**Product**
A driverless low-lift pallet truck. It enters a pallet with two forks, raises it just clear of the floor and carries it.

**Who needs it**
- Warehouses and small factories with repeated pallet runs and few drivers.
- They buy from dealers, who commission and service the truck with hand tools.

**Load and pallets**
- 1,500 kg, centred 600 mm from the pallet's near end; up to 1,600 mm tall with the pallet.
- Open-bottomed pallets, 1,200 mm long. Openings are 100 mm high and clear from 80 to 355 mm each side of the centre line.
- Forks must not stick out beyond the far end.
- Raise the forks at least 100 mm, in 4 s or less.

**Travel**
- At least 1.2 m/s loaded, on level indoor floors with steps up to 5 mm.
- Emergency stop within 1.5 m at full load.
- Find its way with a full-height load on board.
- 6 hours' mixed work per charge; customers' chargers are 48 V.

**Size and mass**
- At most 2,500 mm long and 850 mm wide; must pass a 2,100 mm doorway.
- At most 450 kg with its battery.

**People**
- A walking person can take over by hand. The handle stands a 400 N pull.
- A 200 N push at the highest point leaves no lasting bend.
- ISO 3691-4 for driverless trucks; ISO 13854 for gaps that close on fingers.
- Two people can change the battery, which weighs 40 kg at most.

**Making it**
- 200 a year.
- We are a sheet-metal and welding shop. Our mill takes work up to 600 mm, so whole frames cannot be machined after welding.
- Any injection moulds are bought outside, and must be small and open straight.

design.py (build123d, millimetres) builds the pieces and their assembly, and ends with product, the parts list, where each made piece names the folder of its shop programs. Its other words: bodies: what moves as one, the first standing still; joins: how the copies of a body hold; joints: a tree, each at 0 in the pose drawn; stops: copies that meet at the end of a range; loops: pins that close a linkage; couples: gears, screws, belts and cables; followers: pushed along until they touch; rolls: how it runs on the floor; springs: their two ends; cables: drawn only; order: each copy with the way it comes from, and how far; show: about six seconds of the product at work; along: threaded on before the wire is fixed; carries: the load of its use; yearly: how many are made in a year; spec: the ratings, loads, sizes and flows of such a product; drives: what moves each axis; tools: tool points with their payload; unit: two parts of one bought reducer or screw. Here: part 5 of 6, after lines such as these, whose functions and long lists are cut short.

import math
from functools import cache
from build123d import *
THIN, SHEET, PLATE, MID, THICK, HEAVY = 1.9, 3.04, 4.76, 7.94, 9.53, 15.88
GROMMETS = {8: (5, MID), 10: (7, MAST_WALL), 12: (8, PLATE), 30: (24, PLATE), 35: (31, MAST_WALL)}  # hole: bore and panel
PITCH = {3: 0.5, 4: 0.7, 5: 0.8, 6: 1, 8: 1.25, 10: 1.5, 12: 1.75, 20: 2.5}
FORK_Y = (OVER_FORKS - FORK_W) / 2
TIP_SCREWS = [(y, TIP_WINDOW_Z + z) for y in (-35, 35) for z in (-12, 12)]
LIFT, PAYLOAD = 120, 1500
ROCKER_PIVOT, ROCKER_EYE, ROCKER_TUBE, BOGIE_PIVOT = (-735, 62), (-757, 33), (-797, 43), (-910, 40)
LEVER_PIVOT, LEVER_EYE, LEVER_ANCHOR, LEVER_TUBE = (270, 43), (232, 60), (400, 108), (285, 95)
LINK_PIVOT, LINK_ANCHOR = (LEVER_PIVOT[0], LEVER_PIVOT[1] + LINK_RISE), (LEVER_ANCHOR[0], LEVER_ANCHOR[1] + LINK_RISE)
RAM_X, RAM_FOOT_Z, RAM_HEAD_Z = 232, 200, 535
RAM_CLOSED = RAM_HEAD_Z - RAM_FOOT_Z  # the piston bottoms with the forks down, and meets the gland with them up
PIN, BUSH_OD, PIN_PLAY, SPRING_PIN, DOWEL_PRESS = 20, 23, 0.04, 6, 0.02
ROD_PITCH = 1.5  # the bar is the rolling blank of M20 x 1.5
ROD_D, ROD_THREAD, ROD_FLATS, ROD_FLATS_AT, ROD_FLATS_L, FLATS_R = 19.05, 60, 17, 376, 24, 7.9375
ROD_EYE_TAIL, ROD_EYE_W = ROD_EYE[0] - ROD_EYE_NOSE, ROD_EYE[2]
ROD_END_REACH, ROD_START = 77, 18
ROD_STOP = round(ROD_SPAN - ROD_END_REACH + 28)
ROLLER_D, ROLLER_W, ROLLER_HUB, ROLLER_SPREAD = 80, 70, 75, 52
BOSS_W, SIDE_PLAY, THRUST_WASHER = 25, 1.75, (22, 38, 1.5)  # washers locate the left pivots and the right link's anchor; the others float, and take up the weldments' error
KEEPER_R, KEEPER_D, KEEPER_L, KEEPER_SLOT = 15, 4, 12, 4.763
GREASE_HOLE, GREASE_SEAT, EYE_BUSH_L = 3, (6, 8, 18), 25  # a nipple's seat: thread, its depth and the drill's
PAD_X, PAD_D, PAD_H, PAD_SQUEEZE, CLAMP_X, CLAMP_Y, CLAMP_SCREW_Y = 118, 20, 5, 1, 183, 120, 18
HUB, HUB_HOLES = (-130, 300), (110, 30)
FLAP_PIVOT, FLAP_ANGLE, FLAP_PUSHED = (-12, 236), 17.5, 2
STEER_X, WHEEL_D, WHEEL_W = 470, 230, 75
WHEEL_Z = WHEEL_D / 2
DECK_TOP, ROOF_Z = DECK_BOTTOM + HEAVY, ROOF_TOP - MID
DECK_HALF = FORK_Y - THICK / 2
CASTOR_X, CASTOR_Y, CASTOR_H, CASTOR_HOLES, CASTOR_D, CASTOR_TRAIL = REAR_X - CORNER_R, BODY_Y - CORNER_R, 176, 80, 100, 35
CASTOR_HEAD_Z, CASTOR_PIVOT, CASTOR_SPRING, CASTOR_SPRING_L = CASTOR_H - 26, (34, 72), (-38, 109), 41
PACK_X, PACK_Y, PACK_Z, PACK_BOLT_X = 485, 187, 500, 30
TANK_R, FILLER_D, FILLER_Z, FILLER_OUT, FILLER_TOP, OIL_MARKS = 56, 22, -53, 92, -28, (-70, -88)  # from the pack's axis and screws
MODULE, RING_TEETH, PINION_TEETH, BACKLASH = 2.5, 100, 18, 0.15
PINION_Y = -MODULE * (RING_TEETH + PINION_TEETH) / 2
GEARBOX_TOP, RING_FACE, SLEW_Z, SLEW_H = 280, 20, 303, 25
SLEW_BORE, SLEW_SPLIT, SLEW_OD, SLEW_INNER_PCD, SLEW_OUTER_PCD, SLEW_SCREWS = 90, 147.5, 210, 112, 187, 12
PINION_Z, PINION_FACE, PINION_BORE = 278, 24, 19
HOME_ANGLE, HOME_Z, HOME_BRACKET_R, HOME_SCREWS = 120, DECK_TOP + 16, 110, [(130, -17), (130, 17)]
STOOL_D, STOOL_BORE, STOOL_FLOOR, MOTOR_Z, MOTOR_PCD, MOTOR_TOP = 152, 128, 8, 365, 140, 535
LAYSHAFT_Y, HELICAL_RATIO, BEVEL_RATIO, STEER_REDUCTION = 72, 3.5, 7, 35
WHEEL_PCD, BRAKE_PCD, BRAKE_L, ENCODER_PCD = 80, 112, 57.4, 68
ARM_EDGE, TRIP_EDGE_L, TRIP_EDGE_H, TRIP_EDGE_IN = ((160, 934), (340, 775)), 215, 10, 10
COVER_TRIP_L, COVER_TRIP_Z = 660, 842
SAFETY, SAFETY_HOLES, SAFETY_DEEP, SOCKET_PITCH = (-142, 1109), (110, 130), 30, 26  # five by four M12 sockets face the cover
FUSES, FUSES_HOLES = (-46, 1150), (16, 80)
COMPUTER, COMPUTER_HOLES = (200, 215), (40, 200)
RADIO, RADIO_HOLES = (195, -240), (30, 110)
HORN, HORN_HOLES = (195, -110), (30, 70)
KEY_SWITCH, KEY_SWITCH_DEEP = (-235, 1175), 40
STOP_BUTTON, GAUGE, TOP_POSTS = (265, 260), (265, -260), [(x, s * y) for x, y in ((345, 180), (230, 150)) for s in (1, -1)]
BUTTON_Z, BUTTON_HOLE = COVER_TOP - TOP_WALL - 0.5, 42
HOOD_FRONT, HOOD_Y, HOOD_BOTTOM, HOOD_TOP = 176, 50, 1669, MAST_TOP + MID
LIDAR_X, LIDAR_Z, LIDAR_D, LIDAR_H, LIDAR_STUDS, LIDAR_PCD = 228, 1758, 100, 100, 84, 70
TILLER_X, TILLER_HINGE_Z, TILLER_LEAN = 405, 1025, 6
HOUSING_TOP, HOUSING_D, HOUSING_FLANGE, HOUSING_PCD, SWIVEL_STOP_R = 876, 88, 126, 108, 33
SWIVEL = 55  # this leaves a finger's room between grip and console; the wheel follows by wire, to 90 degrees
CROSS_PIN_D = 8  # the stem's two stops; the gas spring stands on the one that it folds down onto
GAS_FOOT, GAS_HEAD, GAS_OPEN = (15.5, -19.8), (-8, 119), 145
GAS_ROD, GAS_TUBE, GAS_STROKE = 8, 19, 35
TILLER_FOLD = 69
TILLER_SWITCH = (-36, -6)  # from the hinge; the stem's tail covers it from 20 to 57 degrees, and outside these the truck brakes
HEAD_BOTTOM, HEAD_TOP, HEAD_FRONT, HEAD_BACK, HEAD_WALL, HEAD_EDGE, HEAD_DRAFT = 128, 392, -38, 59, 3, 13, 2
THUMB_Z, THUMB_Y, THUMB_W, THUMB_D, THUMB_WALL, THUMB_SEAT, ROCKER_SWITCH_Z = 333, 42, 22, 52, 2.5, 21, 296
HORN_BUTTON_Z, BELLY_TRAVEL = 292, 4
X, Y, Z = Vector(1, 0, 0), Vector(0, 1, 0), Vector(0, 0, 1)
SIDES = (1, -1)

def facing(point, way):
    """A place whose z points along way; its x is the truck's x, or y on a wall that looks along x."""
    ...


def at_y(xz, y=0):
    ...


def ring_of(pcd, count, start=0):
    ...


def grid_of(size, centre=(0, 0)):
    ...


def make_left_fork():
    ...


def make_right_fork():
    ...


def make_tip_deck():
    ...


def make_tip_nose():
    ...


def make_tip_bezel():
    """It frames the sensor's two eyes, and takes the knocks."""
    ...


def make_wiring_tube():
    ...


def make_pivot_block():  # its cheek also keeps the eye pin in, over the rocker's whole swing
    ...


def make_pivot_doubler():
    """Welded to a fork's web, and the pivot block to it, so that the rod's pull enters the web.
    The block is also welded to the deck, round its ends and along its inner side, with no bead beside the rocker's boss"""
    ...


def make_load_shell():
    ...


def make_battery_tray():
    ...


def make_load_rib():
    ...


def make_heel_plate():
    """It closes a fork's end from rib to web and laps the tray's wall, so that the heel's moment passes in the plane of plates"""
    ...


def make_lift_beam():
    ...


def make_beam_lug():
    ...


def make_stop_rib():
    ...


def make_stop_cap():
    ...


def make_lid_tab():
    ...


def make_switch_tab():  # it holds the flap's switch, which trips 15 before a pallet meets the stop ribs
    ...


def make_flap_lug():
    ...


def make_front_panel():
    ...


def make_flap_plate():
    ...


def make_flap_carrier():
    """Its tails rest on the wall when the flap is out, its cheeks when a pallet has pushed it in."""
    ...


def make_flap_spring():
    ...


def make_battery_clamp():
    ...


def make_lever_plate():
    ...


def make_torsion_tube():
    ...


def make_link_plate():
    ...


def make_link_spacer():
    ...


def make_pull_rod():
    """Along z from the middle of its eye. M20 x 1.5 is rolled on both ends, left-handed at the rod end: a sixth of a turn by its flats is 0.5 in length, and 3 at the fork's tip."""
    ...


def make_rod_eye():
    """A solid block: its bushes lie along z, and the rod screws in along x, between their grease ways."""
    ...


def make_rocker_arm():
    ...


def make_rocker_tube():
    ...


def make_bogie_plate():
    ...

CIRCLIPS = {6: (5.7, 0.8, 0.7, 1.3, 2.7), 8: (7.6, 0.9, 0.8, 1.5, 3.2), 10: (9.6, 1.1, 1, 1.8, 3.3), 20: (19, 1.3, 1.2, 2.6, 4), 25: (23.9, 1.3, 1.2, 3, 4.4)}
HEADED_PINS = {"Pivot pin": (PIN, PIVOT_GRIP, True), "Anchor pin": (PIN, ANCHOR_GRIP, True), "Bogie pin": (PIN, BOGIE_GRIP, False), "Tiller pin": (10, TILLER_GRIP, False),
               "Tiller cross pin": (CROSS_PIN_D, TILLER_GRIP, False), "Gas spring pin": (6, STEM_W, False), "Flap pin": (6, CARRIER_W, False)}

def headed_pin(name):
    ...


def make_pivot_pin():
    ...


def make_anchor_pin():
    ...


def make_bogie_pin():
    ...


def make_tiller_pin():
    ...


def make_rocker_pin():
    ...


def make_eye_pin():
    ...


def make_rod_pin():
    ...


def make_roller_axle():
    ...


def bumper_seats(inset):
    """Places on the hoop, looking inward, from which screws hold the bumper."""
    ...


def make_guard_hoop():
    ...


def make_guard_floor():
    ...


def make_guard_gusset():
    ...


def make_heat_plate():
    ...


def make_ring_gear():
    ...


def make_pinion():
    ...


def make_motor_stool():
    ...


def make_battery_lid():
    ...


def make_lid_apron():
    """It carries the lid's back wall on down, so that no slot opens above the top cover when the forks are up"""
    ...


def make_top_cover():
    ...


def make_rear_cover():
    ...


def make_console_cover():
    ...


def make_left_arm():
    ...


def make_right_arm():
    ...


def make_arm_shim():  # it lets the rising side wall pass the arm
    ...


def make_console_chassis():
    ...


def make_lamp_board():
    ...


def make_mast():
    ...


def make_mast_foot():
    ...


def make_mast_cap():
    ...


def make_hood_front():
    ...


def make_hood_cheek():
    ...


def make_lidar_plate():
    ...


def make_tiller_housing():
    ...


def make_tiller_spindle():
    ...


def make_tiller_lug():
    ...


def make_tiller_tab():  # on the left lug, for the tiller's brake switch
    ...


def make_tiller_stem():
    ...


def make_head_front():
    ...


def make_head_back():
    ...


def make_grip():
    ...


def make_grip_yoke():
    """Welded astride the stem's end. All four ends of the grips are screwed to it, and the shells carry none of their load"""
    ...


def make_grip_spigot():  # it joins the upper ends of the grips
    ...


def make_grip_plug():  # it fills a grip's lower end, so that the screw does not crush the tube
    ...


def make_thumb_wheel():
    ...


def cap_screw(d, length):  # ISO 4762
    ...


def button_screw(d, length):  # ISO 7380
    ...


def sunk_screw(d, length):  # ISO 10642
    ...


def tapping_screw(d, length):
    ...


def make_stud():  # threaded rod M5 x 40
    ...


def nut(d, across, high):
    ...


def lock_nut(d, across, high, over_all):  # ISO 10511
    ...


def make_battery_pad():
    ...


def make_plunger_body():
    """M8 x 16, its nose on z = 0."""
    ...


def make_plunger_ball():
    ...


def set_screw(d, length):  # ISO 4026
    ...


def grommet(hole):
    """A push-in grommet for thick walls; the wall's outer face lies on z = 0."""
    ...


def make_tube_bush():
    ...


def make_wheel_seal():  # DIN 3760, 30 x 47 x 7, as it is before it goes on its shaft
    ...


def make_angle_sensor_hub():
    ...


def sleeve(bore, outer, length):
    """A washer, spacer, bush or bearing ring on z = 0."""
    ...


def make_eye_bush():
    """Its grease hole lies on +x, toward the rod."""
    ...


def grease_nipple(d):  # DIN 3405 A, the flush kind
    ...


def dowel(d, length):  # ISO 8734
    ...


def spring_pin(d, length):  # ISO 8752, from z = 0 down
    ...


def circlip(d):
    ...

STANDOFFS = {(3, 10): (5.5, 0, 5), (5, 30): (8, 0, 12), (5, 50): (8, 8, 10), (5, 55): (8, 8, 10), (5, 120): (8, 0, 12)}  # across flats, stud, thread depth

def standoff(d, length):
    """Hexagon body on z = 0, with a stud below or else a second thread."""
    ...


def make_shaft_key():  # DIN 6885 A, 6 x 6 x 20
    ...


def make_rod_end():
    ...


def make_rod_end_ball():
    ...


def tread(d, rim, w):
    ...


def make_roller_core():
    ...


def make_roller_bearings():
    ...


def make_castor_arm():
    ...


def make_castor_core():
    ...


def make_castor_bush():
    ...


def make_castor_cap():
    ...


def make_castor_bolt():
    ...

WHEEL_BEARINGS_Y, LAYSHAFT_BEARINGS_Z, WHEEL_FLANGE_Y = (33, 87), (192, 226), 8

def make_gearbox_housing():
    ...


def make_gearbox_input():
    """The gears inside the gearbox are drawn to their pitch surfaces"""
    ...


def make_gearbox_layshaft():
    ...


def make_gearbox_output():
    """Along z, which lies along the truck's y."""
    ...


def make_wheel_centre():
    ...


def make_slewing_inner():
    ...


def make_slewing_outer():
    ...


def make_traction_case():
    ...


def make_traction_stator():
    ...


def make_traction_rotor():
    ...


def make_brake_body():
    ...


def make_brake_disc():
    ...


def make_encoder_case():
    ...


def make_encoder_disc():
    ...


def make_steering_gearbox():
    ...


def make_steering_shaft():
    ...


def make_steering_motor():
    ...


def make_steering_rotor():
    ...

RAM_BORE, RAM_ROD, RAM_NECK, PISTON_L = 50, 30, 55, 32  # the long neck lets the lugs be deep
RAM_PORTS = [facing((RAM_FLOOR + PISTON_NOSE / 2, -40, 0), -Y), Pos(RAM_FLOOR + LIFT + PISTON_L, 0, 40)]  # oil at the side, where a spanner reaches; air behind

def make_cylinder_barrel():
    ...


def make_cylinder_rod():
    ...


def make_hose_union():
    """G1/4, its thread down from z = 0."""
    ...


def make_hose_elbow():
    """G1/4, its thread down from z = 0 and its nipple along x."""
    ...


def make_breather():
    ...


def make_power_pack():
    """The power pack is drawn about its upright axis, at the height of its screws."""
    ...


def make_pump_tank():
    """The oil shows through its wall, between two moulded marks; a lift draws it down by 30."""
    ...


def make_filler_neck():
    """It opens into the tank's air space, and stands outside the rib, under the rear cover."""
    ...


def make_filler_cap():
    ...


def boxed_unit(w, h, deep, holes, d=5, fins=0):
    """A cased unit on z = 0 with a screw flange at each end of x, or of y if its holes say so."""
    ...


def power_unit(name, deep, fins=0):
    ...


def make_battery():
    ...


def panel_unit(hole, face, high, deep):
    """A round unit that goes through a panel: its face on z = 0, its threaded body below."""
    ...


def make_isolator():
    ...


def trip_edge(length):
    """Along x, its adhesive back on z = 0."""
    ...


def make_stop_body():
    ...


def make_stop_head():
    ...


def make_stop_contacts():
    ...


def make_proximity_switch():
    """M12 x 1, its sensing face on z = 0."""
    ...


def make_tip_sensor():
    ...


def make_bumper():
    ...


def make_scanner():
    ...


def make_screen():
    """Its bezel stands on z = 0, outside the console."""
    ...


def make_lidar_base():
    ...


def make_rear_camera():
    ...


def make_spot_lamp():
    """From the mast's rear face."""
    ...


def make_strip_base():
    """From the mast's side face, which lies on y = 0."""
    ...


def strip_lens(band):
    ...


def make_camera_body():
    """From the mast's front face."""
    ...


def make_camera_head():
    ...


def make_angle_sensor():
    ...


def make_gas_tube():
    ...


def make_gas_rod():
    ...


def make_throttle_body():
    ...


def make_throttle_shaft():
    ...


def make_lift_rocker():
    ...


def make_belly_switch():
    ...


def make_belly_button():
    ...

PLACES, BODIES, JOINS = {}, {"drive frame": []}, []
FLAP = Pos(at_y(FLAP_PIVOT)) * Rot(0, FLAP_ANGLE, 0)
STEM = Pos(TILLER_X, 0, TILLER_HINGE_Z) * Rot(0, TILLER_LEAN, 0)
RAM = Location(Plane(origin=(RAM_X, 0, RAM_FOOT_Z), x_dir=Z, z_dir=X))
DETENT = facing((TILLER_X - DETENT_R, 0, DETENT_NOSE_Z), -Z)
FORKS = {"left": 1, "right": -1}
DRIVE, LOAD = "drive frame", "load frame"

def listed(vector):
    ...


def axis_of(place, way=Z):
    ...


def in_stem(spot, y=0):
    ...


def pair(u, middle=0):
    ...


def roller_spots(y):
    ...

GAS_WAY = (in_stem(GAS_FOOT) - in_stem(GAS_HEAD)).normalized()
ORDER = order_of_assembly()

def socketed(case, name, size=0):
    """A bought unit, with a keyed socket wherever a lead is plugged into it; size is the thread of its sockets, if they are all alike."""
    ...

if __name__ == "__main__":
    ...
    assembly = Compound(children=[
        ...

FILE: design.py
        *[at * sleeve(12.5, 25, CASTOR_SPRING_L) for at in PLACES["Castor spring"]],  # Castor spring
        *[at * make_castor_arm() for at in PLACES["Castor arm"]],  # Castor arm
        *[at * make_castor_bolt() for at in PLACES["Castor bolt"]],  # Castor bolt
        *[at * nut(12, 18, 10.8) for at in PLACES["Castor nut"]],  # Castor nut
        *[at * make_castor_bush() for at in PLACES["Castor bush"]],  # Castor bush
        *[at * make_castor_cap() for at in PLACES["Castor cap"]],  # Castor cap
        *[at * make_castor_core() for at in PLACES["Castor core"]],  # Castor core
        *[at * tread(CASTOR_D, 82, 40) for at in PLACES["Castor tyre"]],  # Castor tyre
        *[at * cap_screw(8, 20) for at in PLACES["Cap screw M8x20"]],  # Cap screw M8x20
        *[at * make_tiller_spindle() for at in PLACES["Tiller spindle"]],  # Tiller spindle
        *[at * make_tiller_lug() for at in PLACES["Tiller lug"]],  # Tiller lug
        *[at * make_tiller_tab() for at in PLACES["Tiller tab"]],  # Tiller tab
        *[at * dowel(6, 20) for at in PLACES["Dowel 6x20"]],  # Dowel 6x20
        *[at * make_plunger_body() for at in PLACES["Plunger body"]],  # Plunger body
        *[at * make_plunger_ball() for at in PLACES["Plunger ball"]],  # Plunger ball
        *[at * make_tiller_housing() for at in PLACES["Tiller housing"]],  # Tiller housing
        *[at * sleeve(32.1, 47, 12) for at in PLACES["Tiller bearing outer"]],  # Tiller bearing outer
        *[at * sleeve(25, 32, 12) for at in PLACES["Tiller bearing inner"]],  # Tiller bearing inner
        *[at * circlip(25) for at in PLACES["Circlip 25"]],  # Circlip 25
        *[at * cap_screw(6, 16) for at in PLACES["Cap screw M6x16"]],  # Cap screw M6x16
        *[at * make_angle_sensor() for at in PLACES["Angle sensor"]],  # Angle sensor
        *[at * make_angle_sensor_hub() for at in PLACES["Angle sensor hub"]],  # Angle sensor hub
        *[at * set_screw(3, 6) for at in PLACES["Set screw M3x6"]],  # Set screw M3x6
        *[at * grommet(8) for at in PLACES["Grommet 8"]],  # Grommet 8
        *[at * grommet(10) for at in PLACES["Grommet 10"]],  # Grommet 10
        *[at * grommet(12) for at in PLACES["Grommet 12"]],  # Grommet 12
        *[at * grommet(30) for at in PLACES["Grommet 30"]],  # Grommet 30
        *[at * grommet(35) for at in PLACES["Grommet 35"]],  # Grommet 35
        *[at * make_tube_bush() for at in PLACES["Tube bush"]],  # Tube bush
        *[at * cap_screw(4, 10) for at in PLACES["Cap screw M4x10"]],  # Cap screw M4x10
        *[at * make_gearbox_housing() for at in PLACES["Gearbox housing"]],  # Gearbox housing
        *[at * make_gearbox_input() for at in PLACES["Gearbox input"]],  # Gearbox input
        *[at * sleeve(30.06, 55, 13) for at in PLACES["Input bearing"]],  # Input bearing
        *[at * make_gearbox_layshaft() for at in PLACES["Gearbox layshaft"]],  # Gearbox layshaft
        *[at * sleeve(20.06, 42, 12) for at in PLACES["Layshaft bearing"]],  # Layshaft bearing
        *[at * make_gearbox_output() for at in PLACES["Gearbox output"]],  # Gearbox output
        *[at * sleeve(30.06, 62, 17) for at in PLACES["Wheel bearing"]],  # Wheel bearing
        *[at * make_wheel_seal() for at in PLACES["Wheel seal"]],  # Wheel seal
        *[at * make_wheel_centre() for at in PLACES["Wheel centre"]],  # Wheel centre
        *[at * tread(WHEEL_D, 180, WHEEL_W) for at in PLACES["Drive tyre"]],  # Drive tyre
        *[at * cap_screw(12, 25) for at in PLACES["Cap screw M12x25"]],  # Cap screw M12x25
        *[at * make_ring_gear() for at in PLACES["Ring gear"]],  # Ring gear
        *[at * dowel(8, 40) for at in PLACES["Dowel 8x40"]],  # Dowel 8x40
        *[at * make_slewing_inner() for at in PLACES["Slewing ring inner"]],  # Slewing ring inner
        *[at * make_slewing_outer() for at in PLACES["Slewing ring outer"]],  # Slewing ring outer
        *[at * make_motor_stool() for at in PLACES["Motor stool"]],  # Motor stool
        *[at * cap_screw(8, 70) for at in PLACES["Cap screw M8x70"]],  # Cap screw M8x70
        *[at * make_traction_case() for at in PLACES["Traction motor case"]],  # Traction motor case
        *[at * make_traction_stator() for at in PLACES["Traction stator"]],  # Traction stator
        *[at * sleeve(20.06, 47, 14) for at in PLACES["Motor bearing"]],  # Motor bearing
        *[at * make_traction_rotor() for at in PLACES["Traction rotor"]],  # Traction rotor
        *[at * make_shaft_key() for at in PLACES["Shaft key"]],  # Shaft key
        *[at * make_brake_body() for at in PLACES["Brake body"]],  # Brake body
        *[at * make_brake_disc() for at in PLACES["Brake disc"]],  # Brake disc
        *[at * cap_screw(6, 70) for at in PLACES["Cap screw M6x70"]],  # Cap screw M6x70
        *[at * make_encoder_case() for at in PLACES["Encoder case"]],  # Encoder case
        *[at * make_encoder_disc() for at in PLACES["Encoder disc"]],  # Encoder disc
        *[at * cap_screw(3, 8) for at in PLACES["Cap screw M3x8"]],  # Cap screw M3x8
        *[at * sunk_screw(8, 35) for at in PLACES["Sunk screw M8x35"]],  # Sunk screw M8x35
        *[at * make_proximity_switch() for at in PLACES["Inductive switch"]],  # Inductive switch
        *[at * nut(12, 17, 4) for at in PLACES["Switch nut"]],  # Switch nut
        *[at * cap_screw(6, 20) for at in PLACES["Cap screw M6x20"]],  # Cap screw M6x20
        *[at * make_steering_gearbox() for at in PLACES["Steering gearbox"]],  # Steering gearbox
        *[at * make_steering_shaft() for at in PLACES["Steering shaft"]],  # Steering shaft
        *[at * make_steering_motor() for at in PLACES["Steering motor"]],  # Steering motor
        *[at * make_steering_rotor() for at in PLACES["Steering rotor"]],  # Steering rotor
        *[at * make_pinion() for at in PLACES["Pinion"]],  # Pinion
        *[at * sleeve(8.4, 24, 2) for at in PLACES["Pinion washer"]],  # Pinion washer
        *[at * cap_screw(8, 16) for at in PLACES["Cap screw M8x16"]],  # Cap screw M8x16
        *[at * make_power_pack() for at in PLACES["Power pack"]],  # Power pack
        *[at * make_pump_tank() for at in PLACES["Oil tank"]],  # Oil tank
        *[at * make_filler_neck() for at in PLACES["Filler neck"]],  # Filler neck
        *[at * make_filler_cap() for at in PLACES["Filler cap"]],  # Filler cap
        *[at * make_hose_elbow() for at in PLACES["Hose elbow"]],  # Hose elbow
        *[at * make_hose_union() for at in PLACES["Hose union"]],  # Hose union
        *[at * make_cylinder_barrel() for at in PLACES["Cylinder barrel"]],  # Cylinder barrel
        *[at * make_cylinder_rod() for at in PLACES["Cylinder rod"]],  # Cylinder rod
        *[at * make_breather() for at in PLACES["Breather"]],  # Breather

        *[at * cap_screw(10, 25) for at in PLACES["Cap screw M10x25"]],  # Cap screw M10x25
        *[at * make_anchor_pin() for at in PLACES["Anchor pin"]],  # Anchor pin
        *[at * circlip(20) for at in PLACES["Circlip 20"]],  # Circlip 20
        *[at * make_load_shell() for at in PLACES["Load shell"]],  # Load shell
        *[at * make_left_fork() for at in PLACES["Left fork"]],  # Left fork
        *[at * make_right_fork() for at in PLACES["Right fork"]],  # Right fork
        *[at * make_tip_deck() for at in PLACES["Tip deck"]],  # Tip deck
        *[at * make_tip_nose() for at in PLACES["Tip nose"]],  # Tip nose
        *[at * make_pivot_doubler() for at in PLACES["Pivot doubler"]],  # Pivot doubler
        *[at * make_pivot_block() for at in PLACES["Pivot block"]],  # Pivot block
        *[at * make_wiring_tube() for at in PLACES["Wiring tube"]],  # Wiring tube
        *[at * make_battery_tray() for at in PLACES["Battery tray"]],  # Battery tray
        *[at * make_load_rib() for at in PLACES["Load rib"]],  # Load rib
        *[at * make_heel_plate() for at in PLACES["Heel plate"]],  # Heel plate
        *[at * make_lift_beam() for at in PLACES["Lift beam"]],  # Lift beam
        *[at * make_beam_lug() for at in PLACES["Beam lug"]],  # Beam lug
        *[at * make_lid_tab() for at in PLACES["Lid tab"]],  # Lid tab
        *[at * make_stop_rib() for at in PLACES["Stop rib"]],  # Stop rib
        *[at * make_stop_cap() for at in PLACES["Stop cap"]],  # Stop cap
        *[at * make_flap_lug() for at in PLACES["Flap lug"]],  # Flap lug
        *[at * make_switch_tab() for at in PLACES["Switch tab"]],  # Switch tab
        *[at * sleeve(PIN, BUSH_OD, 15) for at in PLACES["Bush 15"]],  # Bush 15
        *[at * sleeve(PIN, BUSH_OD, 15) for at in PLACES["Greased bush 15"]],  # Greased bush 15
        *[at * make_eye_bush() for at in PLACES["Greased bush 25"]],  # Greased bush 25
        *[at * grease_nipple(6) for at in PLACES["Grease nipple M6"]],  # Grease nipple M6
        *[at * grease_nipple(8) for at in PLACES["Grease nipple M8"]],  # Grease nipple M8
        *[at * socketed(boxed_unit(94, 50, 28, HUB_HOLES, 4), "Sensor hub") for at in PLACES["Sensor hub"]],  # Sensor hub
        *[at * make_tip_sensor() for at in PLACES["Tip sensor"]],  # Tip sensor
        *[at * make_tip_bezel() for at in PLACES["Tip bezel"]],  # Tip bezel
        *[at * make_torsion_tube() for at in PLACES["Torsion tube"]],  # Torsion tube
        *[at * make_lever_plate() for at in PLACES["Lever plate"]],  # Lever plate
        *[at * make_link_spacer() for at in PLACES["Link spacer"]],  # Link spacer
        *[at * make_link_plate() for at in PLACES["Link plate"]],  # Link plate
        *[at * make_pivot_pin() for at in PLACES["Pivot pin"]],  # Pivot pin
        *[at * sleeve(*THRUST_WASHER) for at in PLACES["Thrust washer"]],  # Thrust washer
        *[at * make_rocker_tube() for at in PLACES["Rocker tube"]],  # Rocker tube
        *[at * make_rocker_arm() for at in PLACES["Rocker arm"]],  # Rocker arm
        *[at * make_bogie_plate() for at in PLACES["Bogie plate"]],  # Bogie plate
        *[at * make_roller_bearings() for at in PLACES["Roller bearings"]],  # Roller bearings
        *[at * make_roller_core() for at in PLACES["Roller core"]],  # Roller core
        *[at * tread(ROLLER_D, 62, ROLLER_W) for at in PLACES["Roller tyre"]],  # Roller tyre
        *[at * make_roller_axle() for at in PLACES["Roller axle"]],  # Roller axle
        *[at * spring_pin(4, 30) for at in PLACES["Spring pin 4"]],  # Spring pin 4
        *[at * make_rod_eye() for at in PLACES["Rod eye"]],  # Rod eye
        *[at * make_pull_rod() for at in PLACES["Pull rod"]],  # Pull rod
        *[at * nut(20, 30, 10) for at in PLACES["Rod nut"]],  # Rod nut
        *[at * nut(20, 30, 10) for at in PLACES["Eye nut"]],  # Eye nut
        *[at * make_rod_end() for at in PLACES["Rod end"]],  # Rod end
        *[at * make_rod_end_ball() for at in PLACES["Rod end ball"]],  # Rod end ball
        *[at * make_bogie_pin() for at in PLACES["Bogie pin"]],  # Bogie pin
        *[at * make_eye_pin() for at in PLACES["Eye pin"]],  # Eye pin
        *[at * spring_pin(6, 30) for at in PLACES["Spring pin 6"]],  # Spring pin 6
        *[at * make_rocker_pin() for at in PLACES["Rocker pin"]],  # Rocker pin
        *[at * make_rod_pin() for at in PLACES["Rod pin"]],  # Rod pin
        *[at * make_flap_carrier() for at in PLACES["Flap carrier"]],  # Flap carrier
        *[at * make_flap_plate() for at in PLACES["Flap plate"]],  # Flap plate
        *[at * button_screw(4, 12) for at in PLACES["Button screw M4x12"]],  # Button screw M4x12
        *[at * lock_nut(4, 7, 3.2, 5) for at in PLACES["Lock nut M4"]],  # Lock nut M4
        *[at * button_screw(4, 10) for at in PLACES["Button screw M4x10"]],  # Button screw M4x10
        *[at * cap_screw(4, 6) for at in PLACES["Cap screw M4x6"]],  # Cap screw M4x6
        *[at * make_flap_spring() for at in PLACES["Flap spring"]],  # Flap spring
        *[at * headed_pin("Flap pin") for at in PLACES["Flap pin"]],  # Flap pin
        *[at * circlip(6) for at in PLACES["Circlip 6"]],  # Circlip 6
        *[at * button_screw(5, 12) for at in PLACES["Button screw M5x12"]],  # Button screw M5x12
        *[at * standoff(5, 30) for at in PLACES["Standoff M5x30"]],  # Standoff M5x30
        *[at * make_front_panel() for at in PLACES["Front panel"]],  # Front panel
        *[at * button_screw(5, 10) for at in PLACES["Button screw M5x10"]],  # Button screw M5x10
        *[at * panel_unit(42, 58, 8, 40) for at in PLACES["Charge socket"]],  # Charge socket
        *[at * make_isolator() for at in PLACES["Isolator"]],  # Isolator
        *[at * nut(42, 50, 5) for at in PLACES["Socket nut"]],  # Socket nut
        *[at * make_heat_plate() for at in PLACES["Heat plate"]],  # Heat plate
        *[at * socketed(power_unit("Traction drive", 55, 9), "Traction drive") for at in PLACES["Traction drive"]],  # Traction drive
        *[at * socketed(power_unit("Steering drive", 45, 7), "Steering drive") for at in PLACES["Steering drive"]],  # Steering drive
        *[at * socketed(power_unit("Converter", 35, 6), "Converter") for at in PLACES["Converter"]],  # Converter
        *[at * socketed(power_unit("Fuse block", 40), "Fuse block") for at in PLACES["Fuse block"]],  # Fuse block
        *[at * socketed(power_unit("Main contactor", 55), "Main contactor") for at in PLACES["Main contactor"]],  # Main contactor
        *[at * socketed(power_unit("Pump contactor", 55), "Pump contactor") for at in PLACES["Pump contactor"]],  # Pump contactor
        *[at * make_guard_floor() for at in PLACES["Guard floor"]],  # Guard floor
        *[at * make_guard_hoop() for at in PLACES["Guard hoop"]],  # Guard hoop
        *[at * make_guard_gusset() for at in PLACES["Guard gusset"]],  # Guard gusset
        *[at * make_bumper() for at in PLACES["Bumper"]],  # Bumper
        *[at * cap_screw(5, 12) for at in PLACES["Cap screw M5x12"]],  # Cap screw M5x12
        *[at * socketed(make_scanner(), "Safety scanner") for at in PLACES["Safety scanner"]],  # Safety scanner
        *[at * cap_screw(5, 10) for at in PLACES["Cap screw M5x10"]],  # Cap screw M5x10
        *[at * make_battery() for at in PLACES["Battery"]],  # Battery
        *[at * make_battery_clamp() for at in PLACES["Battery clamp"]],  # Battery clamp
        *[at * make_battery_pad() for at in PLACES["Battery pad"]],  # Battery pad
        *[at * cap_screw(6, 12) for at in PLACES["Cap screw M6x12"]],  # Cap screw M6x12
        *[at * standoff(5, 50) for at in PLACES["Standoff M5x50"]],  # Standoff M5x50
        *[at * make_battery_lid() for at in PLACES["Battery lid"]],  # Battery lid
        *[at * make_lid_apron() for at in PLACES["Lid apron"]],  # Lid apron
        *[at * make_arm_shim() for at in PLACES["Arm shim"]],  # Arm shim
        *[at * make_left_arm() for at in PLACES["Left arm"]],  # Left arm
        *[at * button_screw(10, 30) for at in PLACES["Button screw M10x30"]],  # Button screw M10x30
        *[at * lock_nut(10, 16, 8.4, 11.4) for at in PLACES["Lock nut M10"]],  # Lock nut M10
        *[at * make_right_arm() for at in PLACES["Right arm"]],  # Right arm
        *[at * trip_edge(TRIP_EDGE_L) for at in PLACES["Trip edge"]],  # Trip edge
        *[at * trip_edge(COVER_TRIP_L) for at in PLACES["Cover trip edge"]],  # Cover trip edge
        *[at * make_top_cover() for at in PLACES["Top cover"]],  # Top cover
        *[at * make_stop_body() for at in PLACES["Stop button body"]],  # Stop button body
        *[at * make_stop_head() for at in PLACES["Stop button head"]],  # Stop button head
        *[at * nut(22, 27, 6) for at in PLACES["Panel nut"]],  # Panel nut
        *[at * make_stop_contacts() for at in PLACES["Stop contacts"]],  # Stop contacts
        *[at * panel_unit(52, 58, 5, 36) for at in PLACES["Battery gauge"]],  # Battery gauge
        *[at * sleeve(52, 62, 6) for at in PLACES["Gauge nut"]],  # Gauge nut
        *[at * standoff(5, 55) for at in PLACES["Standoff M5x55"]],  # Standoff M5x55
        *[at * make_rear_cover() for at in PLACES["Rear cover"]],  # Rear cover
        *[at * make_lidar_plate() for at in PLACES["Lidar plate"]],  # Lidar plate
        *[at * make_lidar_base() for at in PLACES["Lidar body"]],  # Lidar body
        *[at * sleeve(80, LIDAR_D - 2, LIDAR_H - 29) for at in PLACES["Lidar window"]],  # Lidar window
        *[at * cap_screw(4, 12) for at in PLACES["Cap screw M4x12"]],  # Cap screw M4x12
        *[at * make_mast() for at in PLACES["Mast"]],  # Mast
        *[at * make_mast_foot() for at in PLACES["Mast foot"]],  # Mast foot
        *[at * make_mast_cap() for at in PLACES["Mast cap"]],  # Mast cap
        *[at * make_hood_front() for at in PLACES["Hood front"]],  # Hood front
        *[at * make_hood_cheek() for at in PLACES["Hood cheek"]],  # Hood cheek
        *[at * panel_unit(22, 30, 8, 22) for at in PLACES["Head lamp"]],  # Head lamp
        *[at * make_rear_camera() for at in PLACES["Rear camera"]],  # Rear camera
        *[at * button_screw(4, 8) for at in PLACES["Button screw M4x8"]],  # Button screw M4x8
        *[at * make_spot_lamp() for at in PLACES["Spot lamp"]],  # Spot lamp
        *[at * make_camera_body() for at in PLACES["Pallet camera"]],  # Pallet camera
        *[at * make_camera_head() for at in PLACES["Pallet camera head"]],  # Pallet camera head
        *[at * make_strip_base() for at in PLACES["Signal strip base"]],  # Signal strip base
        *[at * strip_lens(0) for at in PLACES["Signal strip white"]],  # Signal strip white
        *[at * strip_lens(1) for at in PLACES["Signal strip red"]],  # Signal strip red
        *[at * strip_lens(2) for at in PLACES["Signal strip amber"]],  # Signal strip amber
        *[at * make_stud() for at in PLACES["Levelling stud"]],  # Levelling stud
        *[at * nut(5, 8, 4.7) for at in PLACES["Nut M5"]],  # Nut M5
        *[at * make_console_chassis() for at in PLACES["Console chassis"]],  # Console chassis
        *[at * panel_unit(22, 28, 6, KEY_SWITCH_DEEP) for at in PLACES["Key switch"]],  # Key switch
        *[at * make_screen() for at in PLACES["Touch screen"]],  # Touch screen
        *[at * socketed(boxed_unit(5 * SOCKET_PITCH + 10, 4 * SOCKET_PITCH + 8, SAFETY_DEEP, SAFETY_HOLES, 4), "Safety controller", 12) for at in PLACES["Safety controller"]],  # Safety controller
        *[at * socketed(boxed_unit(28, 60, 40, FUSES_HOLES, 4), "Fuse holder") for at in PLACES["Fuse holder"]],  # Fuse holder
        *[at * button_screw(3, 8) for at in PLACES["Button screw M3x8"]],  # Button screw M3x8
        *[at * standoff(3, 10) for at in PLACES["Standoff M3x10"]],  # Standoff M3x10
        *[at * make_lamp_board() for at in PLACES["Lamp board"]],  # Lamp board
        *[at * cap_screw(3, 6) for at in PLACES["Cap screw M3x6"]],  # Cap screw M3x6
        *[at * socketed(boxed_unit(70, 180, 110, COMPUTER_HOLES, 4, 5), "Computer", 12) for at in PLACES["Computer"]],  # Computer
        *[at * socketed(boxed_unit(60, 94, 30, RADIO_HOLES, 4), "Radio") for at in PLACES["Radio"]],  # Radio
        *[at * socketed(boxed_unit(54, 54, 40, HORN_HOLES, 4), "Horn") for at in PLACES["Horn"]],  # Horn
        *[at * standoff(5, 120) for at in PLACES["Standoff M5x120"]],  # Standoff M5x120
        *[at * make_console_cover() for at in PLACES["Console cover"]],  # Console cover
        *[at * make_tiller_stem() for at in PLACES["Tiller stem"]],  # Tiller stem
        *[at * make_gas_tube() for at in PLACES["Gas spring tube"]],  # Gas spring tube
        *[at * make_gas_rod() for at in PLACES["Gas spring rod"]],  # Gas spring rod
        *[at * sleeve(6.4, 12, 17.5) for at in PLACES["Gas spring spacer"]],  # Gas spring spacer
        *[at * headed_pin("Gas spring pin") for at in PLACES["Gas spring pin"]],  # Gas spring pin
        *[at * make_head_front() for at in PLACES["Head front"]],  # Head front
        *[at * button_screw(5, 8) for at in PLACES["Button screw M5x8"]],  # Button screw M5x8
        *[at * make_throttle_body() for at in PLACES["Throttle body"]],  # Throttle body
        *[at * make_throttle_shaft() for at in PLACES["Throttle shaft"]],  # Throttle shaft
        *[at * make_belly_switch() for at in PLACES["Belly switch"]],  # Belly switch
        *[at * make_belly_button() for at in PLACES["Belly button"]],  # Belly button
        *[at * panel_unit(12, 16, 3, 16) for at in PLACES["Horn button"]],  # Horn button
        *[at * make_head_back() for at in PLACES["Head back"]],  # Head back
        *[at * make_grip() for at in PLACES["Grip"]],  # Grip
        *[at * make_grip_spigot() for at in PLACES["Grip spigot"]],  # Grip spigot
        *[at * make_grip_plug() for at in PLACES["Grip plug"]],  # Grip plug
        *[at * make_grip_yoke() for at in PLACES["Grip yoke"]],  # Grip yoke
        *[at * button_screw(5, 35) for at in PLACES["Button screw M5x35"]],  # Button screw M5x35
        *[at * tapping_screw(4.2, 19) for at in PLACES["Head screw"]],  # Head screw
        *[at * make_lift_rocker() for at in PLACES["Lift rocker"]],  # Lift rocker
        *[at * make_thumb_wheel() for at in PLACES["Thumb wheel"]],  # Thumb wheel
        *[at * cap_screw(3, 10) for at in PLACES["Cap screw M3x10"]],  # Cap screw M3x10
        *[at * make_tiller_pin() for at in PLACES["Tiller pin"]],  # Tiller pin
        *[at * circlip(10) for at in PLACES["Circlip 10"]],  # Circlip 10
        *[at * headed_pin("Tiller cross pin") for at in PLACES["Tiller cross pin"]],  # Tiller cross pin
        *[at * circlip(8) for at in PLACES["Circlip 8"]],  # Circlip 8
        *[at * make_proximity_switch() for at in PLACES["Tiller switch"]],  # Tiller switch
    ])


# ---------------------------------------------------------------- the product

GREY, BLACK, ORANGE = "#4a525c paint", "#2c2e32 paint", "#f0552d plastic"
S235, S355, ALUMINIUM = "mild steel S235", "structural steel S355", "aluminium 6061-T6"
MADE = [
    (S355, GREY, "Left fork", "Right fork", "Pivot block", "Pivot doubler", "Load rib", "Heel plate", "Lift beam", "Beam lug", "Drive rib", "Cross beam", "Cylinder lug", "Deck ledge", "Drive deck", "Anchor boss", "Guard strip"),
    (S355, BLACK, "Lever plate", "Torsion tube", "Link plate", "Link spacer", "Rocker arm", "Rocker tube", "Bogie plate", "Battery clamp", "Mast foot", "Tiller spindle"),
    (S235, GREY, "Tip deck", "Tip nose", "Tip bezel", "Wiring tube", "Load shell", "Battery tray", "Stop rib", "Stop cap", "Lid tab", "Flap lug", "Switch tab", "Front panel", "Drive shell", "Castor pad", "Top deck", "Cover bracket",
     "Guard hoop", "Guard floor", "Guard gusset", "Home bracket", "Seam strip", "Switch strap", "Button bracket", "Castor shim"),
    (S235, BLACK, "Flap carrier", "Left arm", "Right arm", "Arm shim", "Console chassis", "Mast", "Mast cap", "Hood front", "Hood cheek", "Tiller lug", "Tiller tab", "Tiller stem", "Grip yoke", "Grip"),
    (S235, "blackened steel", "Grip spigot", "Grip plug"),
    ("alloy steel 42CrMo4", "blackened steel", "Pivot pin", "Anchor pin", "Bogie pin", "Rocker pin", "Eye pin", "Rod pin", "Roller axle", "Tiller pin", "Ring gear", "Pinion", "Pull rod", "Rod eye"),
    ("stainless steel 304", "stainless steel", "Flap plate", "Flap spring"),
    (ALUMINIUM, "aluminium", "Motor stool", "Lidar plate"),
    (ALUMINIUM, "black anodised aluminium", "Tiller housing"),
    ("aluminium 5052-H32", "aluminium", "Heat plate"),
    ("ABS", ORANGE, "Battery lid", "Lid apron", "Top cover", "Rear cover"),
    ("ABS", "#4e5158 plastic", "Console cover"),
    ("PA6-GF30", "#6d7078 plastic", "Head front"),
    ("PA6-GF30", "#2c2e32 plastic", "Head back"),
    ("ABS", "#f0b840 plastic", "Thumb wheel"),
    ("FR4", "green plastic", "Lamp board"),
]


def thread(d, start, way, length, male=False, pitch=None):
    return {"male": male, "d": d, "pitch": pitch or PITCH[d], "from": listed(start), "to": listed(Vector(start) + Vector(way) * length)}


def tapped(d, depth, places, pitch=None):
    return [thread(d, at.position, axis_of(at, -Z), depth, pitch=pitch) for at in places]


def bought(name, *parts):
    """The parts of a unit, each as (piece, material, finish, grams, threads)."""
    return {piece: {"bought": name, "material": material, "finish": finish, "grams": grams, **({"threads": threads[0]} if threads else {})} for piece, material, finish, grams, *threads in parts}


def on_circle(pcd, count, start, z, way=Z):
    return [facing((x, y, z), way) for x, y in ring_of(pcd, count, start)]


O, G_QUARTER = (0, 0, 0), 1.337
# Screws without a lock nut go in with medium threadlocker; those that pass through plastic have a dry nylon patch instead
STANDARDS = {"Cap screw": "ISO4762", "Button screw": "ISO7380", "Sunk screw": "ISO10642", "Set screw": "ISO4026", "Nut": "ISO4032", "Lock nut": "ISO10511"}
PIECES = {
    **{name: {"folder": name.lower().replace(" ", "_"), "material": material, "finish": finish} for material, finish, *names in MADE for name in names},
    **{name: {"bought": name.replace(kind, standard)} for name in PLACES for kind, standard in STANDARDS.items() if name.startswith(kind)},
    "Rod nut": {"bought": "ISO4035 M20x1.5 LH"}, "Eye nut": {"bought": "ISO4035 M20x1.5"}, "Levelling stud": {"bought": "ROD M5x40"}, "Head screw": {"bought": "TAPPING 4.2x19"}, "Battery pad": {"bought": f"FOOT {PAD_D}x{PAD_H}"},
    "Tiller bearing outer": {"bought": "BEARING 6005"}, "Tiller bearing inner": {"bought": "BEARING 6005"},
    "Button screw M10x30": {"bought": "ISO7380 M10x30", "finish": "zinc steel"},
    **{name: {**entry, "flexible": True} for d, (groove, slot, t, *_) in CIRCLIPS.items()
       for name, entry in bought(f"shaft circlip DIN 471 {d} x {t}, groove {groove} x {slot}", (f"Circlip {d}", "spring steel", "blackened spring steel", round(d * d / 300, 1))).items()},
    **{name: entry for (d, length), (across, stud, depth) in STANDOFFS.items()
       for name, entry in bought(f"male-female hexagon standoff M{d} x {length} + {stud}, {across} across flats, brass" if stud else f"hexagon standoff M{d} x {length}, female-female, {across} across flats, brass",
                                 (f"Standoff M{d}x{length}", "brass", "brass", round(0.0065 * across**2 * length, 1),
                                  [thread(d, (0, 0, -1.5 * PITCH[d]), -Z, stud - 1.5 * PITCH[d], True) if stud else thread(d, O, Z, depth), thread(d, (0, 0, length), -Z, depth)])).items()},
    **{name: {"bought": f"hardened headed hinge pin {d} x {grip:.0f}, grooved for a circlip", "material": "stainless steel 420, 50 HRC", "finish": "stainless steel", "grams": round(d * d * grip / 144)}
       for name, (d, grip, _) in HEADED_PINS.items() if d <= 8},
    **{f"Dowel {d}x{length}": {"bought": f"hardened dowel pin {d} m6 x {length}, steel, ISO 8734", "material": "hardened steel, 60 HRC", "finish": "ground steel", "grams": grams}
       for d, length, grams in ((6, 20, 4.4), (8, 40, 15.8))},
    **{f"Grommet {hole}": {"bought": f"push-in rubber grommet for a {hole} mm hole, {hole} x {bore}, {panel:.0f} mm panel", "material": "rubber", "finish": "black rubber", "grams": hole / 8, "flexible": True}
       for hole, (bore, panel) in GROMMETS.items()},
    **bought("rubber cable bush for 12.7 mm square tube, bore 6", ("Tube bush", "rubber", "black rubber", 1)),
    **bought("wrapped composite bush 20 x 23 x 15", ("Bush 15", "mild steel strip with sintered bronze and PTFE lining", "tin-plated steel", 11)),
    **bought("wrapped composite bush 20 x 23 x 25", ("Bush 25", "mild steel strip with sintered bronze and PTFE lining", "tin-plated steel", 19)),
    **{name: entry for length, grams in ((15, 12), (EYE_BUSH_L, 20))
       for name, entry in bought(f"wrapped bimetal bush 20 x 23 x {length}, ISO 3547, with grease pockets, 140 MPa swinging",
                                 (f"Greased bush {length}", "steel strip lined with bronze CuPb10Sn10", "copper-plated steel", grams)).items()},
    **{name: entry for d in (6, 8)
       for name, entry in bought(f"flush grease nipple DIN 3405 A, M{d} x {PITCH[d]}", (f"Grease nipple M{d}", "steel", "zinc steel", d / 3, [thread(d, O, -Z, 5.5, True)])).items()},
    **bought("composite thrust washer 22 x 38 x 1.5, for a 20 mm shaft", ("Thrust washer", "mild steel strip with sintered bronze and PTFE lining", "tin-plated steel", 8)),
    **bought("slotted spring pin ISO 8752 4 x 30, heavy duty, 11.24 kN", ("Spring pin 4", "spring steel", "oiled spring steel", 1.8)),
    **bought(f"slotted spring pin ISO 8752 {KEEPER_D} x {KEEPER_L}, heavy duty, 11.24 kN", ("Keeper pin", "spring steel", "oiled spring steel", 0.7)),
    **bought("slotted spring pin ISO 8752 6 x 30, heavy duty, 26.04 kN", ("Spring pin 6", "spring steel", "oiled spring steel", 3.9)),
    **bought("parallel key DIN6885 A 6 x 6 x 20, steel C45", ("Shaft key", "steel C45", "steel", 5)),
    **bought("large or penny washer ISO7093 M8, 24 x 2, zinc steel", ("Pinion washer", "steel", "zinc steel", 6)),
    **bought("round spacer M6 x 17.5, bore 6.4, outside 12, nylon", ("Gas spring spacer", "PA6", "black plastic", 2)),
    **bought("thin panel nut M12x1, hexagon 17, 4 thick, brass", ("Switch nut", "brass", "nickel", 5, [thread(12, O, Z, 4, pitch=1)])),
    **bought("panel nut M22x1.5, hexagon 27, 6 thick", ("Panel nut", "PA6", "grey plastic", 4, [thread(22, O, Z, 6, pitch=1.5)])),
    **bought("panel nut M42x1.5, hexagon 50, 5 thick", ("Socket nut", "PA6", "black plastic", 5, [thread(42, O, Z, 5, pitch=1.5)])),
    **bought("ring nut M52x1.5 for a panel gauge", ("Gauge nut", "PA6", "black plastic", 6, [thread(52, O, Z, 6, pitch=1.5)])),
    **bought("ball plunger M8 x 16, slot, with an acetal ball for soft counterfaces, 15 to 30 N", ("Plunger body", "mild steel", "blackened steel", 4.8, [thread(8, (0, 0, -16), Z, 16, True)]),
             ("Plunger ball", "acetal (POM)", "white plastic", 0.1)),
    **bought("heavy-duty female rod end M20 x 1.5, left-hand, bore 20, tempered steel, 78 kN", ("Rod end", "zinc steel", "zinc steel", 330, [thread(20, (0, 0, -ROD_END_REACH), Z, 33, pitch=ROD_PITCH)]), ("Rod end ball", "bearing steel", "chrome", 94)),
    **bought("load roller 80 x 70, polyurethane, two 6204 bearings, 700 kg", ("Roller bearings", "bearing steel", "steel", 340), ("Roller core", "steel", "steel", 820), ("Roller tyre", "polyurethane", "#3c3230 plastic", 170)),
    **bought("sprung swivel castor 100 x 40, polyurethane, plate 100 x 100, 400 kg; swing arm on a die spring 25 x 51, 56 N/mm, preloaded to 560 N",
             ("Castor plate", "steel", "zinc steel", 1000, tapped(8, 10, [Pos(x, y, CASTOR_H) for x, y in grid_of((CASTOR_HOLES,) * 2)])),
             ("Castor fork", "steel", "zinc steel", 850), ("Castor arm", "steel", "zinc steel", 520), ("Castor spring", "spring steel", "blue paint", 60),
             ("Castor bolt", "steel", "zinc steel", 80, [thread(12, (0, 0, -42), Z, 20, True)]),
             ("Castor nut", "steel", "zinc steel", 15, [thread(12, O, Z, 10.8)]), ("Castor bush", "bronze", "bronze", 60), ("Castor cap", "steel", "zinc steel", 50),
             ("Castor core", "cast iron", "black paint", 650), ("Castor tyre", "polyurethane", "#3c3230 plastic", 120)),
    **bought("helical-bevel wheel gearbox 24.5:1, 250 N m, wheel load 1000 kg", ("Gearbox housing", "cast iron", "black paint", 11500, tapped(8, 16, on_circle(SLEW_INNER_PCD, SLEW_SCREWS, 0, GEARBOX_TOP))),
             ("Gearbox input", "steel", "steel", 520), ("Gearbox layshaft", "steel", "steel", 1380), ("Gearbox output", "steel", "steel", 2600, tapped(12, 13, on_circle(WHEEL_PCD, 5, 0, WHEEL_FLANGE_Y, -Z))),
             ("Input bearing", "bearing steel", "steel", 115), ("Layshaft bearing", "bearing steel", "steel", 70), ("Wheel bearing", "bearing steel", "steel", 230), ("Wheel seal", "rubber NBR", "black rubber", 12)),
    **bought("drive wheel 230 x 75, polyurethane on cast iron, five holes on 80, 1000 kg", ("Wheel centre", "cast iron", "black paint", 4100), ("Drive tyre", "polyurethane", "#3c3230 plastic", 1450)),
    **bought("four-point slewing bearing 90 x 210 x 25, sealed", ("Slewing ring inner", "bearing steel", "steel", 2150),
             ("Slewing ring outer", "bearing steel", "steel", 3100, tapped(8, SLEW_H, on_circle(SLEW_OUTER_PCD, SLEW_SCREWS, 15, SLEW_H)))),
    **bought("brushless traction motor 48 V 900 W, 3000 rpm, 2.9 N m, 8.6 N m peak", ("Traction motor case", "aluminium", "black paint", 2700, tapped(6, 16, on_circle(BRAKE_PCD, 3, 90, MOTOR_TOP))),
             ("Traction stator", "electrical steel", "copper", 4200), ("Traction rotor", "steel", "steel", 2700), ("Motor bearing", "bearing steel", "steel", 105)),
    **bought("spring-applied brake, size 10 with the reduced spring set, 9 N m, 24 V, bore 20, 128 x 57.4, flange", ("Brake body", "steel", "zinc steel", 3200, tapped(3, 8, on_circle(ENCODER_PCD, 2, 0, BRAKE_L))), ("Brake disc", "aluminium", "aluminium", 255)),
    **bought("hollow-shaft safety encoder 58 mm, 1024 lines, two outputs, PL d, 24 V", ("Encoder case", "aluminium", "black paint", 130), ("Encoder disc", "stainless steel", "steel", 20)),
    **bought("servo motor 48 V 400 W with absolute safety encoder and planetary gearbox 35:1, 40 N m", ("Steering gearbox", "steel", "black paint", 2100), ("Steering motor", "aluminium", "black paint", 1700),
             ("Steering shaft", "steel", "steel", 1150, tapped(8, 17, [facing((0, 0, PINION_Z - DECK_TOP + 0.5), -Z)])), ("Steering rotor", "steel", "steel", 600)),
    **bought(f"hydraulic cylinder {RAM_BORE}/{RAM_ROD} x {LIFT}, {RAM_CLOSED} between its 20 mm eyes, 180 bar",
             ("Cylinder barrel", "steel", "grey paint", 3100, tapped(13.2, 12, RAM_PORTS, G_QUARTER)),
             ("Cylinder rod", "steel, hard chromed", "chrome", 1950)),
    **bought("hydraulic power pack 48 V 1.2 kW, 4.7 L/min, with translucent tank, strainer, check valve, relief valve set to 130 bar and normally closed 24 V 18 W lowering valve "
             "with an 8 L/min pressure-compensated flow valve",
             ("Power pack", "steel", "black paint", 7800, tapped(10, 18, [facing((x, DECK_HALF - PACK_Y, 0), Y) for x in pair(PACK_BOLT_X)]) + tapped(13.2, 12, [facing((-55, 22, 0), -X)], G_QUARTER)),
             ("Oil tank", "HDPE", "white plastic", 1200)),
    **bought("push-in filler elbow M22 x 1.5 for a power pack's tank, with its O-ring", ("Filler neck", "PA6", "black plastic", 20, [thread(FILLER_D, (0, FILLER_OUT, FILLER_TOP), -Z, 13, pitch=1.5)])),
    **bought("filler and breather cap M22 x 1.5, 10 micron filter", ("Filler cap", "PA6", "red plastic", 15, [thread(FILLER_D, O, -Z, 10, True, 1.5)])),
    **bought("adjustable hydraulic elbow G1/4, 400 bar", ("Hose elbow", "steel", "zinc steel", 90, [thread(13.2, O, -Z, 10, True, G_QUARTER)])),
    **bought("straight hydraulic union G1/4, 400 bar", ("Hose union", "steel", "zinc steel", 50, [thread(13.2, O, -Z, 10, True, G_QUARTER)])),
    **bought("breather plug G1/4", ("Breather", "brass", "brass", 25, [thread(13.2, O, -Z, 10, True, G_QUARTER)])),
    **bought(f"gas spring with eyes {GAS_ROD}/{GAS_TUBE}, stroke {GAS_STROKE}, length {GAS_OPEN}, 600 N, damped on extension, for pins of 6 and {CROSS_PIN_D}", ("Gas spring tube", S235, "black paint", 70), ("Gas spring rod", "steel C35", "chrome", 35)),
    **bought("lithium iron phosphate battery pack 48 V 46 Ah, 160 A peak, with BMS, thermistors and 125 A fuse", ("Battery", "steel", "black paint", 30000)),
    **bought("charging socket 48 V 50 A with cap, M42", ("Charge socket", "PA6", "black plastic", 110, [thread(42, O, -Z, 30, True, 1.5)])),
    **bought("battery isolator switch 48 V 150 A, lockable, M42", ("Isolator", "PA6", "#b01c34 plastic", 160, [thread(42, O, -Z, 20, True, 1.5)])),
    **bought("traction motor driver 48 V, 25 A, 80 A peak, CANopen Safety, with brake output, safe stop 1 and safe torque off", ("Traction drive", "aluminium", "black paint", 1300)),
    **bought("steering servo driver 48 V, 12 A, 36 A peak, CANopen Safety, with safe position and safe torque off", ("Steering drive", "aluminium", "black paint", 650)),
    **bought("DC-DC converter 48 V to 24 V, 300 W, with enable input", ("Converter", "aluminium", "aluminium", 450)),
    **bought("fuse block 58 V: 50 A traction, 20 A steering, 40 A pump, 10 A control", ("Fuse block", "PA6", "black plastic", 180)),
    **bought("blade fuse holder 32 V, five ways: 5 A safety, 5 A computer, 2 A lamps, 2 A sensor hub, 1 A tiller", ("Fuse holder", "PA6", "black plastic", 70)),
    **bought("main contactor 48 V 150 A with precharge resistor, coil 24 V", ("Main contactor", "PA6", "black plastic", 380)),
    **bought("pump contactor 48 V 80 A, coil 24 V", ("Pump contactor", "PA6", "black plastic", 350)),
    **bought("fanless industrial computer 24 V 35 W with CAN, Ethernet and attitude sensor", ("Computer", "aluminium", "aluminium", 1500)),
    **bought("safety controller 24 V 5 W, two channels, PL d, M12 sockets, with encoder input, 2 A safe outputs and CANopen Safety", ("Safety controller", "PC", "yellow plastic", 450)),
    **bought("sensor hub 24 V 2 W, six M8 sockets, CAN", ("Sensor hub", "PBT", "black plastic", 140)),
    **bought("wireless client 24 V 5 W", ("Radio", "aluminium", "black paint", 200)),
    **bought("horn 24 V 5 W", ("Horn", "ABS", "black plastic", 90)),
    **bought("touch screen 10.1 inch, 24 V 10 W", ("Touch screen", "aluminium", "black glass", 1100)),
    **bought("compact safety laser scanner 275 degrees, 3 m, switched fields, 24 V 6 W", ("Safety scanner", "aluminium", "black paint", 670)),
    **bought("safety contact strip 28 x 16 on a tapped rail, two wires", ("Bumper", "rubber EPDM", "black rubber", 650, tapped(5, 9, bumper_seats(0)))),
    **bought("self-adhesive miniature safety edge 8 x 10, two wires", ("Trip edge", "rubber EPDM", "black rubber", 15)),
    **bought("miniature safety edge 8 x 10 on a self-adhesive aluminium rail, two wires", ("Cover trip edge", "rubber EPDM", "black rubber", 70)),
    **bought("navigation lidar 360 degrees, 24 V 12 W, Ethernet", ("Lidar body", "aluminium", "aluminium", 700, tapped(4, 8, on_circle(LIDAR_PCD, 3, 0, 0, -Z))), ("Lidar window", "PC", "#26262a plastic", 100)),
    **bought("depth camera 24 V 4 W, Ethernet", ("Rear camera", "aluminium", "black paint", 150, tapped(4, 8, [facing((0, s * (HOOD_Y - THIN), 0), Y * s) for s in SIDES]))),
    **bought("pallet camera 24 V 6 W with floor dome, Ethernet", ("Pallet camera", "aluminium", "black paint", 190), ("Pallet camera head", "aluminium", "aluminium", 90)),
    **bought("twin photoelectric fork-tip sensor 24 V 1 W", ("Tip sensor", "PBT", "black plastic", 110, tapped(4, 10, [facing((0, y, z), -X) for y, z in TIP_SCREWS]))),
    **bought("fail-safe inductive switch M12 x 1, 4 mm, PL d, 24 V", ("Tiller switch", "brass", "nickel", 25, [thread(12, (0, 0, 0.5), Z, 43, True, 1)])),
    **bought("inductive proximity switch M12 x 1, 4 mm, 24 V", ("Inductive switch", "brass", "nickel", 25, [thread(12, (0, 0, 0.5), Z, 43, True, 1)])),
    **bought("two-channel hollow-shaft angle sensor, bore 25, 24 V, CANopen Safety", ("Angle sensor", "PBT", "black plastic", 70), ("Angle sensor hub", "aluminium", "aluminium", 24, tapped(3, 4.4, [facing((17, 0, 4), X)]))),
    **bought("LED spot lamp 24 V 6 W on its bracket", ("Spot lamp", "aluminium", "black paint", 300)),
    **bought("LED panel lamp 22 mm, 24 V 2 W", ("Head lamp", "PC", "grey plastic", 20, [thread(22, O, -Z, 18, True, 1.5)])),
    **bought("LED signal strip 24 V 4 W, three colours", ("Signal strip base", "aluminium", "black paint", 80), ("Signal strip white", "PC", "#d8d8d8 plastic", 25), ("Signal strip red", "PC", "#8c3028 plastic", 40),
             ("Signal strip amber", "PC", "#e07828 plastic", 40)),
    **bought("key switch 22 mm, off, manual and driverless, 24 V 2 A", ("Key switch", "zinc", "chrome", 60, [thread(22, O, -Z, 18, True, 1.5)])),
    **bought("battery gauge 52 mm, 24 V, CAN", ("Battery gauge", "ABS", "black plastic", 70, [thread(52, O, -Z, 30, True, 1.5)])),
    **bought("emergency stop button 22 mm, 40 mm head, twist release", ("Stop button body", "PA6", "#a01830 plastic", 14, [thread(22, O, -Z, 10, True, 1.5)]), ("Stop button head", "PA6", "#b01c34 plastic", 14)),
    **bought("contact block 2 NC, 24 V 3 A, clips on a 22 mm button", ("Stop contacts", "PA6", "grey plastic", 28)),
    **bought("tiller throttle with return spring and through shaft, 24 V, CAN", ("Throttle body", "PA6", "black plastic", 90),
             ("Throttle shaft", "steel", "steel", 45, tapped(3, 9, [facing((0, s * (THUMB_Y + 18), THUMB_Z), Y * s) for s in SIDES]))),
    **bought("snap-in rocker switch, lift and lower, 24 V 2 A", ("Lift rocker", "PA6", "#f0c060 plastic", 25)),
    **bought("push button M12, 24 V 2 A", ("Horn button", "PA6", "black plastic", 6, [thread(12, O, -Z, 12, True, 1)])),
    **bought("snap-in belly reversing switch with sprung cap, two channels, 24 V 2 A", ("Belly switch", "PA6", "black plastic", 20), ("Belly button", "PA6", "#b02838 plastic", 25)),
}

# Threads that a lock nut shares with a made piece
PIECES["Mast cap"]["threads"] = tapped(5, MID, [Pos(x, y, MID) for x, y in grid_of((LIDAR_STUDS,) * 2)])
PIECES["Rod eye"]["threads"] = [thread(20, (ROD_EYE_TAIL, 0, 0), -X, ROD_EYE_TAIL - BUSH_OD / 2, pitch=ROD_PITCH)]
PIECES["Pull rod"]["threads"] = [thread(20, (0, 0, z), way, ROD_THREAD, True, ROD_PITCH) for z, way in ((ROD_START, Z), (ROD_STOP, -Z))]

PIECES["Home bracket"]["threads"] = tapped(12, SHEET, [facing((HOME_BRACKET_R, 0, HOME_Z), -X)], 1)
PIECES["Tiller tab"]["threads"] = tapped(12, PLATE, [facing(at_y(TILLER_SWITCH, PLATE / 2), Y)], 1)
PIECES["Switch tab"]["threads"] = tapped(12, PLATE, [facing((0, PLATE / 2, 0), Y)], 1)


def hinge(moves, on, at, axis=Y, name=None, **more):
    return {"name": name or moves, "type": "hinge", "on": on, "moves": moves, "at": listed(at), "axis": listed(axis), **more}


def slide(name, moves, on, at, axis, span, **more):
    return {"name": name, "type": "slide", "on": on, "moves": moves, "at": listed(at), "axis": listed(axis), "range": span, **more}


def loop(a, b, at):
    return {"between": [a, b], "at": listed(at), "axis": listed(Y)}


def side_joints(side):
    y, castor = FORKS[side] * FORK_Y, Vector(CASTOR_X, FORKS[side] * CASTOR_Y, 0)
    return [hinge(f"{side} link", DRIVE, at_y(LINK_ANCHOR, y)), hinge(f"{side} rocker", LOAD, at_y(ROCKER_PIVOT, y)), hinge(f"{side} rod", f"{side} rocker", at_y(ROCKER_EYE, y)),
            hinge(f"{side} bogie", f"{side} rocker", at_y(BOGIE_PIVOT, y), range=[-12, 50], after={"lift": LIFT}, holds_by="load"),  # a free pivot that the floor keeps level
            *[hinge(f"{side} {end} roller", f"{side} bogie", at.position) for at, end in zip(roller_spots(y), ("front", "rear"))],
            hinge(f"{side} castor", DRIVE, castor + Z * (CASTOR_HEAD_Z + 5), Z),
            hinge(f"{side} castor arm", f"{side} castor", castor + at_y(CASTOR_PIVOT), range=[0, 7], holds_by="load"),  # it gives 8 mm, so that the drive wheel keeps its grip
            hinge(f"{side} castor wheel", f"{side} castor arm", castor + Vector(-CASTOR_TRAIL, 0, CASTOR_D / 2))]


def lifting(height):
    """A step of the lift, with the bogies lying level on the floor."""
    reach, sunk = math.dist(ROCKER_PIVOT, BOGIE_PIVOT), ROCKER_PIVOT[1] - BOGIE_PIVOT[1]
    swing = round(math.degrees(math.asin((sunk + height) / reach) - math.asin(sunk / reach)), 1)
    return {"move": {"lift": height, "left bogie": swing, "right bogie": swing}, "seconds": 0.3, "steady": True}


product = {
    "name": "Driverless low-lift pallet truck, 1.5 t",
    "yearly": 200,
    "pieces": PIECES,
    "bodies": BODIES,
    "joins": JOINS,
    "joints": [
        hinge("cylinder", DRIVE, RAM.position), slide("lift", "piston", "cylinder", (RAM_X, 0, RAM_HEAD_Z), Z, [0, LIFT]),
        hinge("lever", DRIVE, at_y(LEVER_ANCHOR)), hinge(LOAD, "lever", at_y(LEVER_PIVOT)),
        *side_joints("left"), *side_joints("right"),
        hinge("drive unit", DRIVE, (STEER_X, 0, SLEW_Z + SLEW_H / 2), Z, "steering", range=[-90, 90]),
        hinge("pinion", DRIVE, (STEER_X, PINION_Y, DECK_TOP), Z), hinge("steering rotor", DRIVE, (STEER_X, PINION_Y, DECK_TOP + 150), Z),
        hinge("drive wheel", "drive unit", (STEER_X, 0, WHEEL_Z), Y, "traction"),
        hinge("layshaft", "drive unit", (STEER_X, LAYSHAFT_Y, LAYSHAFT_BEARINGS_Z[1]), Z), hinge("traction rotor", "drive unit", (STEER_X, 0, MOTOR_Z), Z),
        hinge("flap", LOAD, FLAP.position, -Y, range=[0, FLAP_ANGLE - FLAP_PUSHED]),
        hinge("tiller spindle", DRIVE, (TILLER_X, 0, HOUSING_TOP), Z, "tiller swivel", range=[-SWIVEL, SWIVEL],
              holds_by=["Plunger ball-1", "Tiller housing-1"]),  # the ball holds it only straight ahead, and elsewhere the hand
        slide("detent", "detent ball", "tiller spindle", DETENT.position, Z, [0, 1.5]),
        hinge("tiller", "tiller spindle", STEM.position, range=[0, TILLER_FOLD], holds_by="hand"),  # let go, its gas spring stands it up against its stop
        hinge("gas tube", "tiller", in_stem(GAS_HEAD)), slide("gas spring", "gas rod", "gas tube", in_stem(GAS_FOOT), -GAS_WAY, [-3, GAS_STROKE - 5]),
        hinge("throttle", "tiller", in_stem((0, THUMB_Z)), range=[-35, 35], holds_by="hand"),  # let go, its own spring centres it
        slide("belly button", "belly button", "tiller", in_stem((4, HEAD_TOP)), axis_of(STEM, -Z), [0, BELLY_TRAVEL], holds_by="hand"),  # let go, its own spring lifts it
        slide("stop button", "stop button", DRIVE, (*STOP_BUTTON, BUTTON_Z + 39), -Z, [0, 5], holds_by=["Stop button body-1", "Stop button head-1"]),
    ],
    "loops": [
        loop("piston", LOAD, (RAM_X, 0, RAM_HEAD_Z)), loop("gas rod", "tiller spindle", in_stem(GAS_FOOT)),
        *[loop(f"{side} link", LOAD, at_y(LINK_PIVOT, s * FORK_Y)) for side, s in FORKS.items()],
        *[loop(f"{side} rod", "lever", at_y(LEVER_EYE, s * FORK_Y)) for side, s in FORKS.items()],
    ],
    "couples": [
        {"follows": "pinion", "drive": "steering", "ratio": -RING_TEETH / PINION_TEETH, "between": ["Pinion-1", "Ring gear-1"]},
        {"follows": "steering rotor", "drive": "pinion", "ratio": STEER_REDUCTION, "between": ["Steering rotor-1", "Steering shaft-1"], "unit": True},
        {"follows": "layshaft", "drive": "traction", "ratio": BEVEL_RATIO, "between": ["Gearbox layshaft-1", "Gearbox output-1"], "unit": True},
        {"follows": "traction rotor", "drive": "layshaft", "ratio": -HELICAL_RATIO, "between": ["Gearbox input-1", "Gearbox layshaft-1"], "unit": True},
    ],
    "followers": [{"joint": "detent", "between": ["Plunger ball-1", "Tiller housing-1"], "toward": -1}],
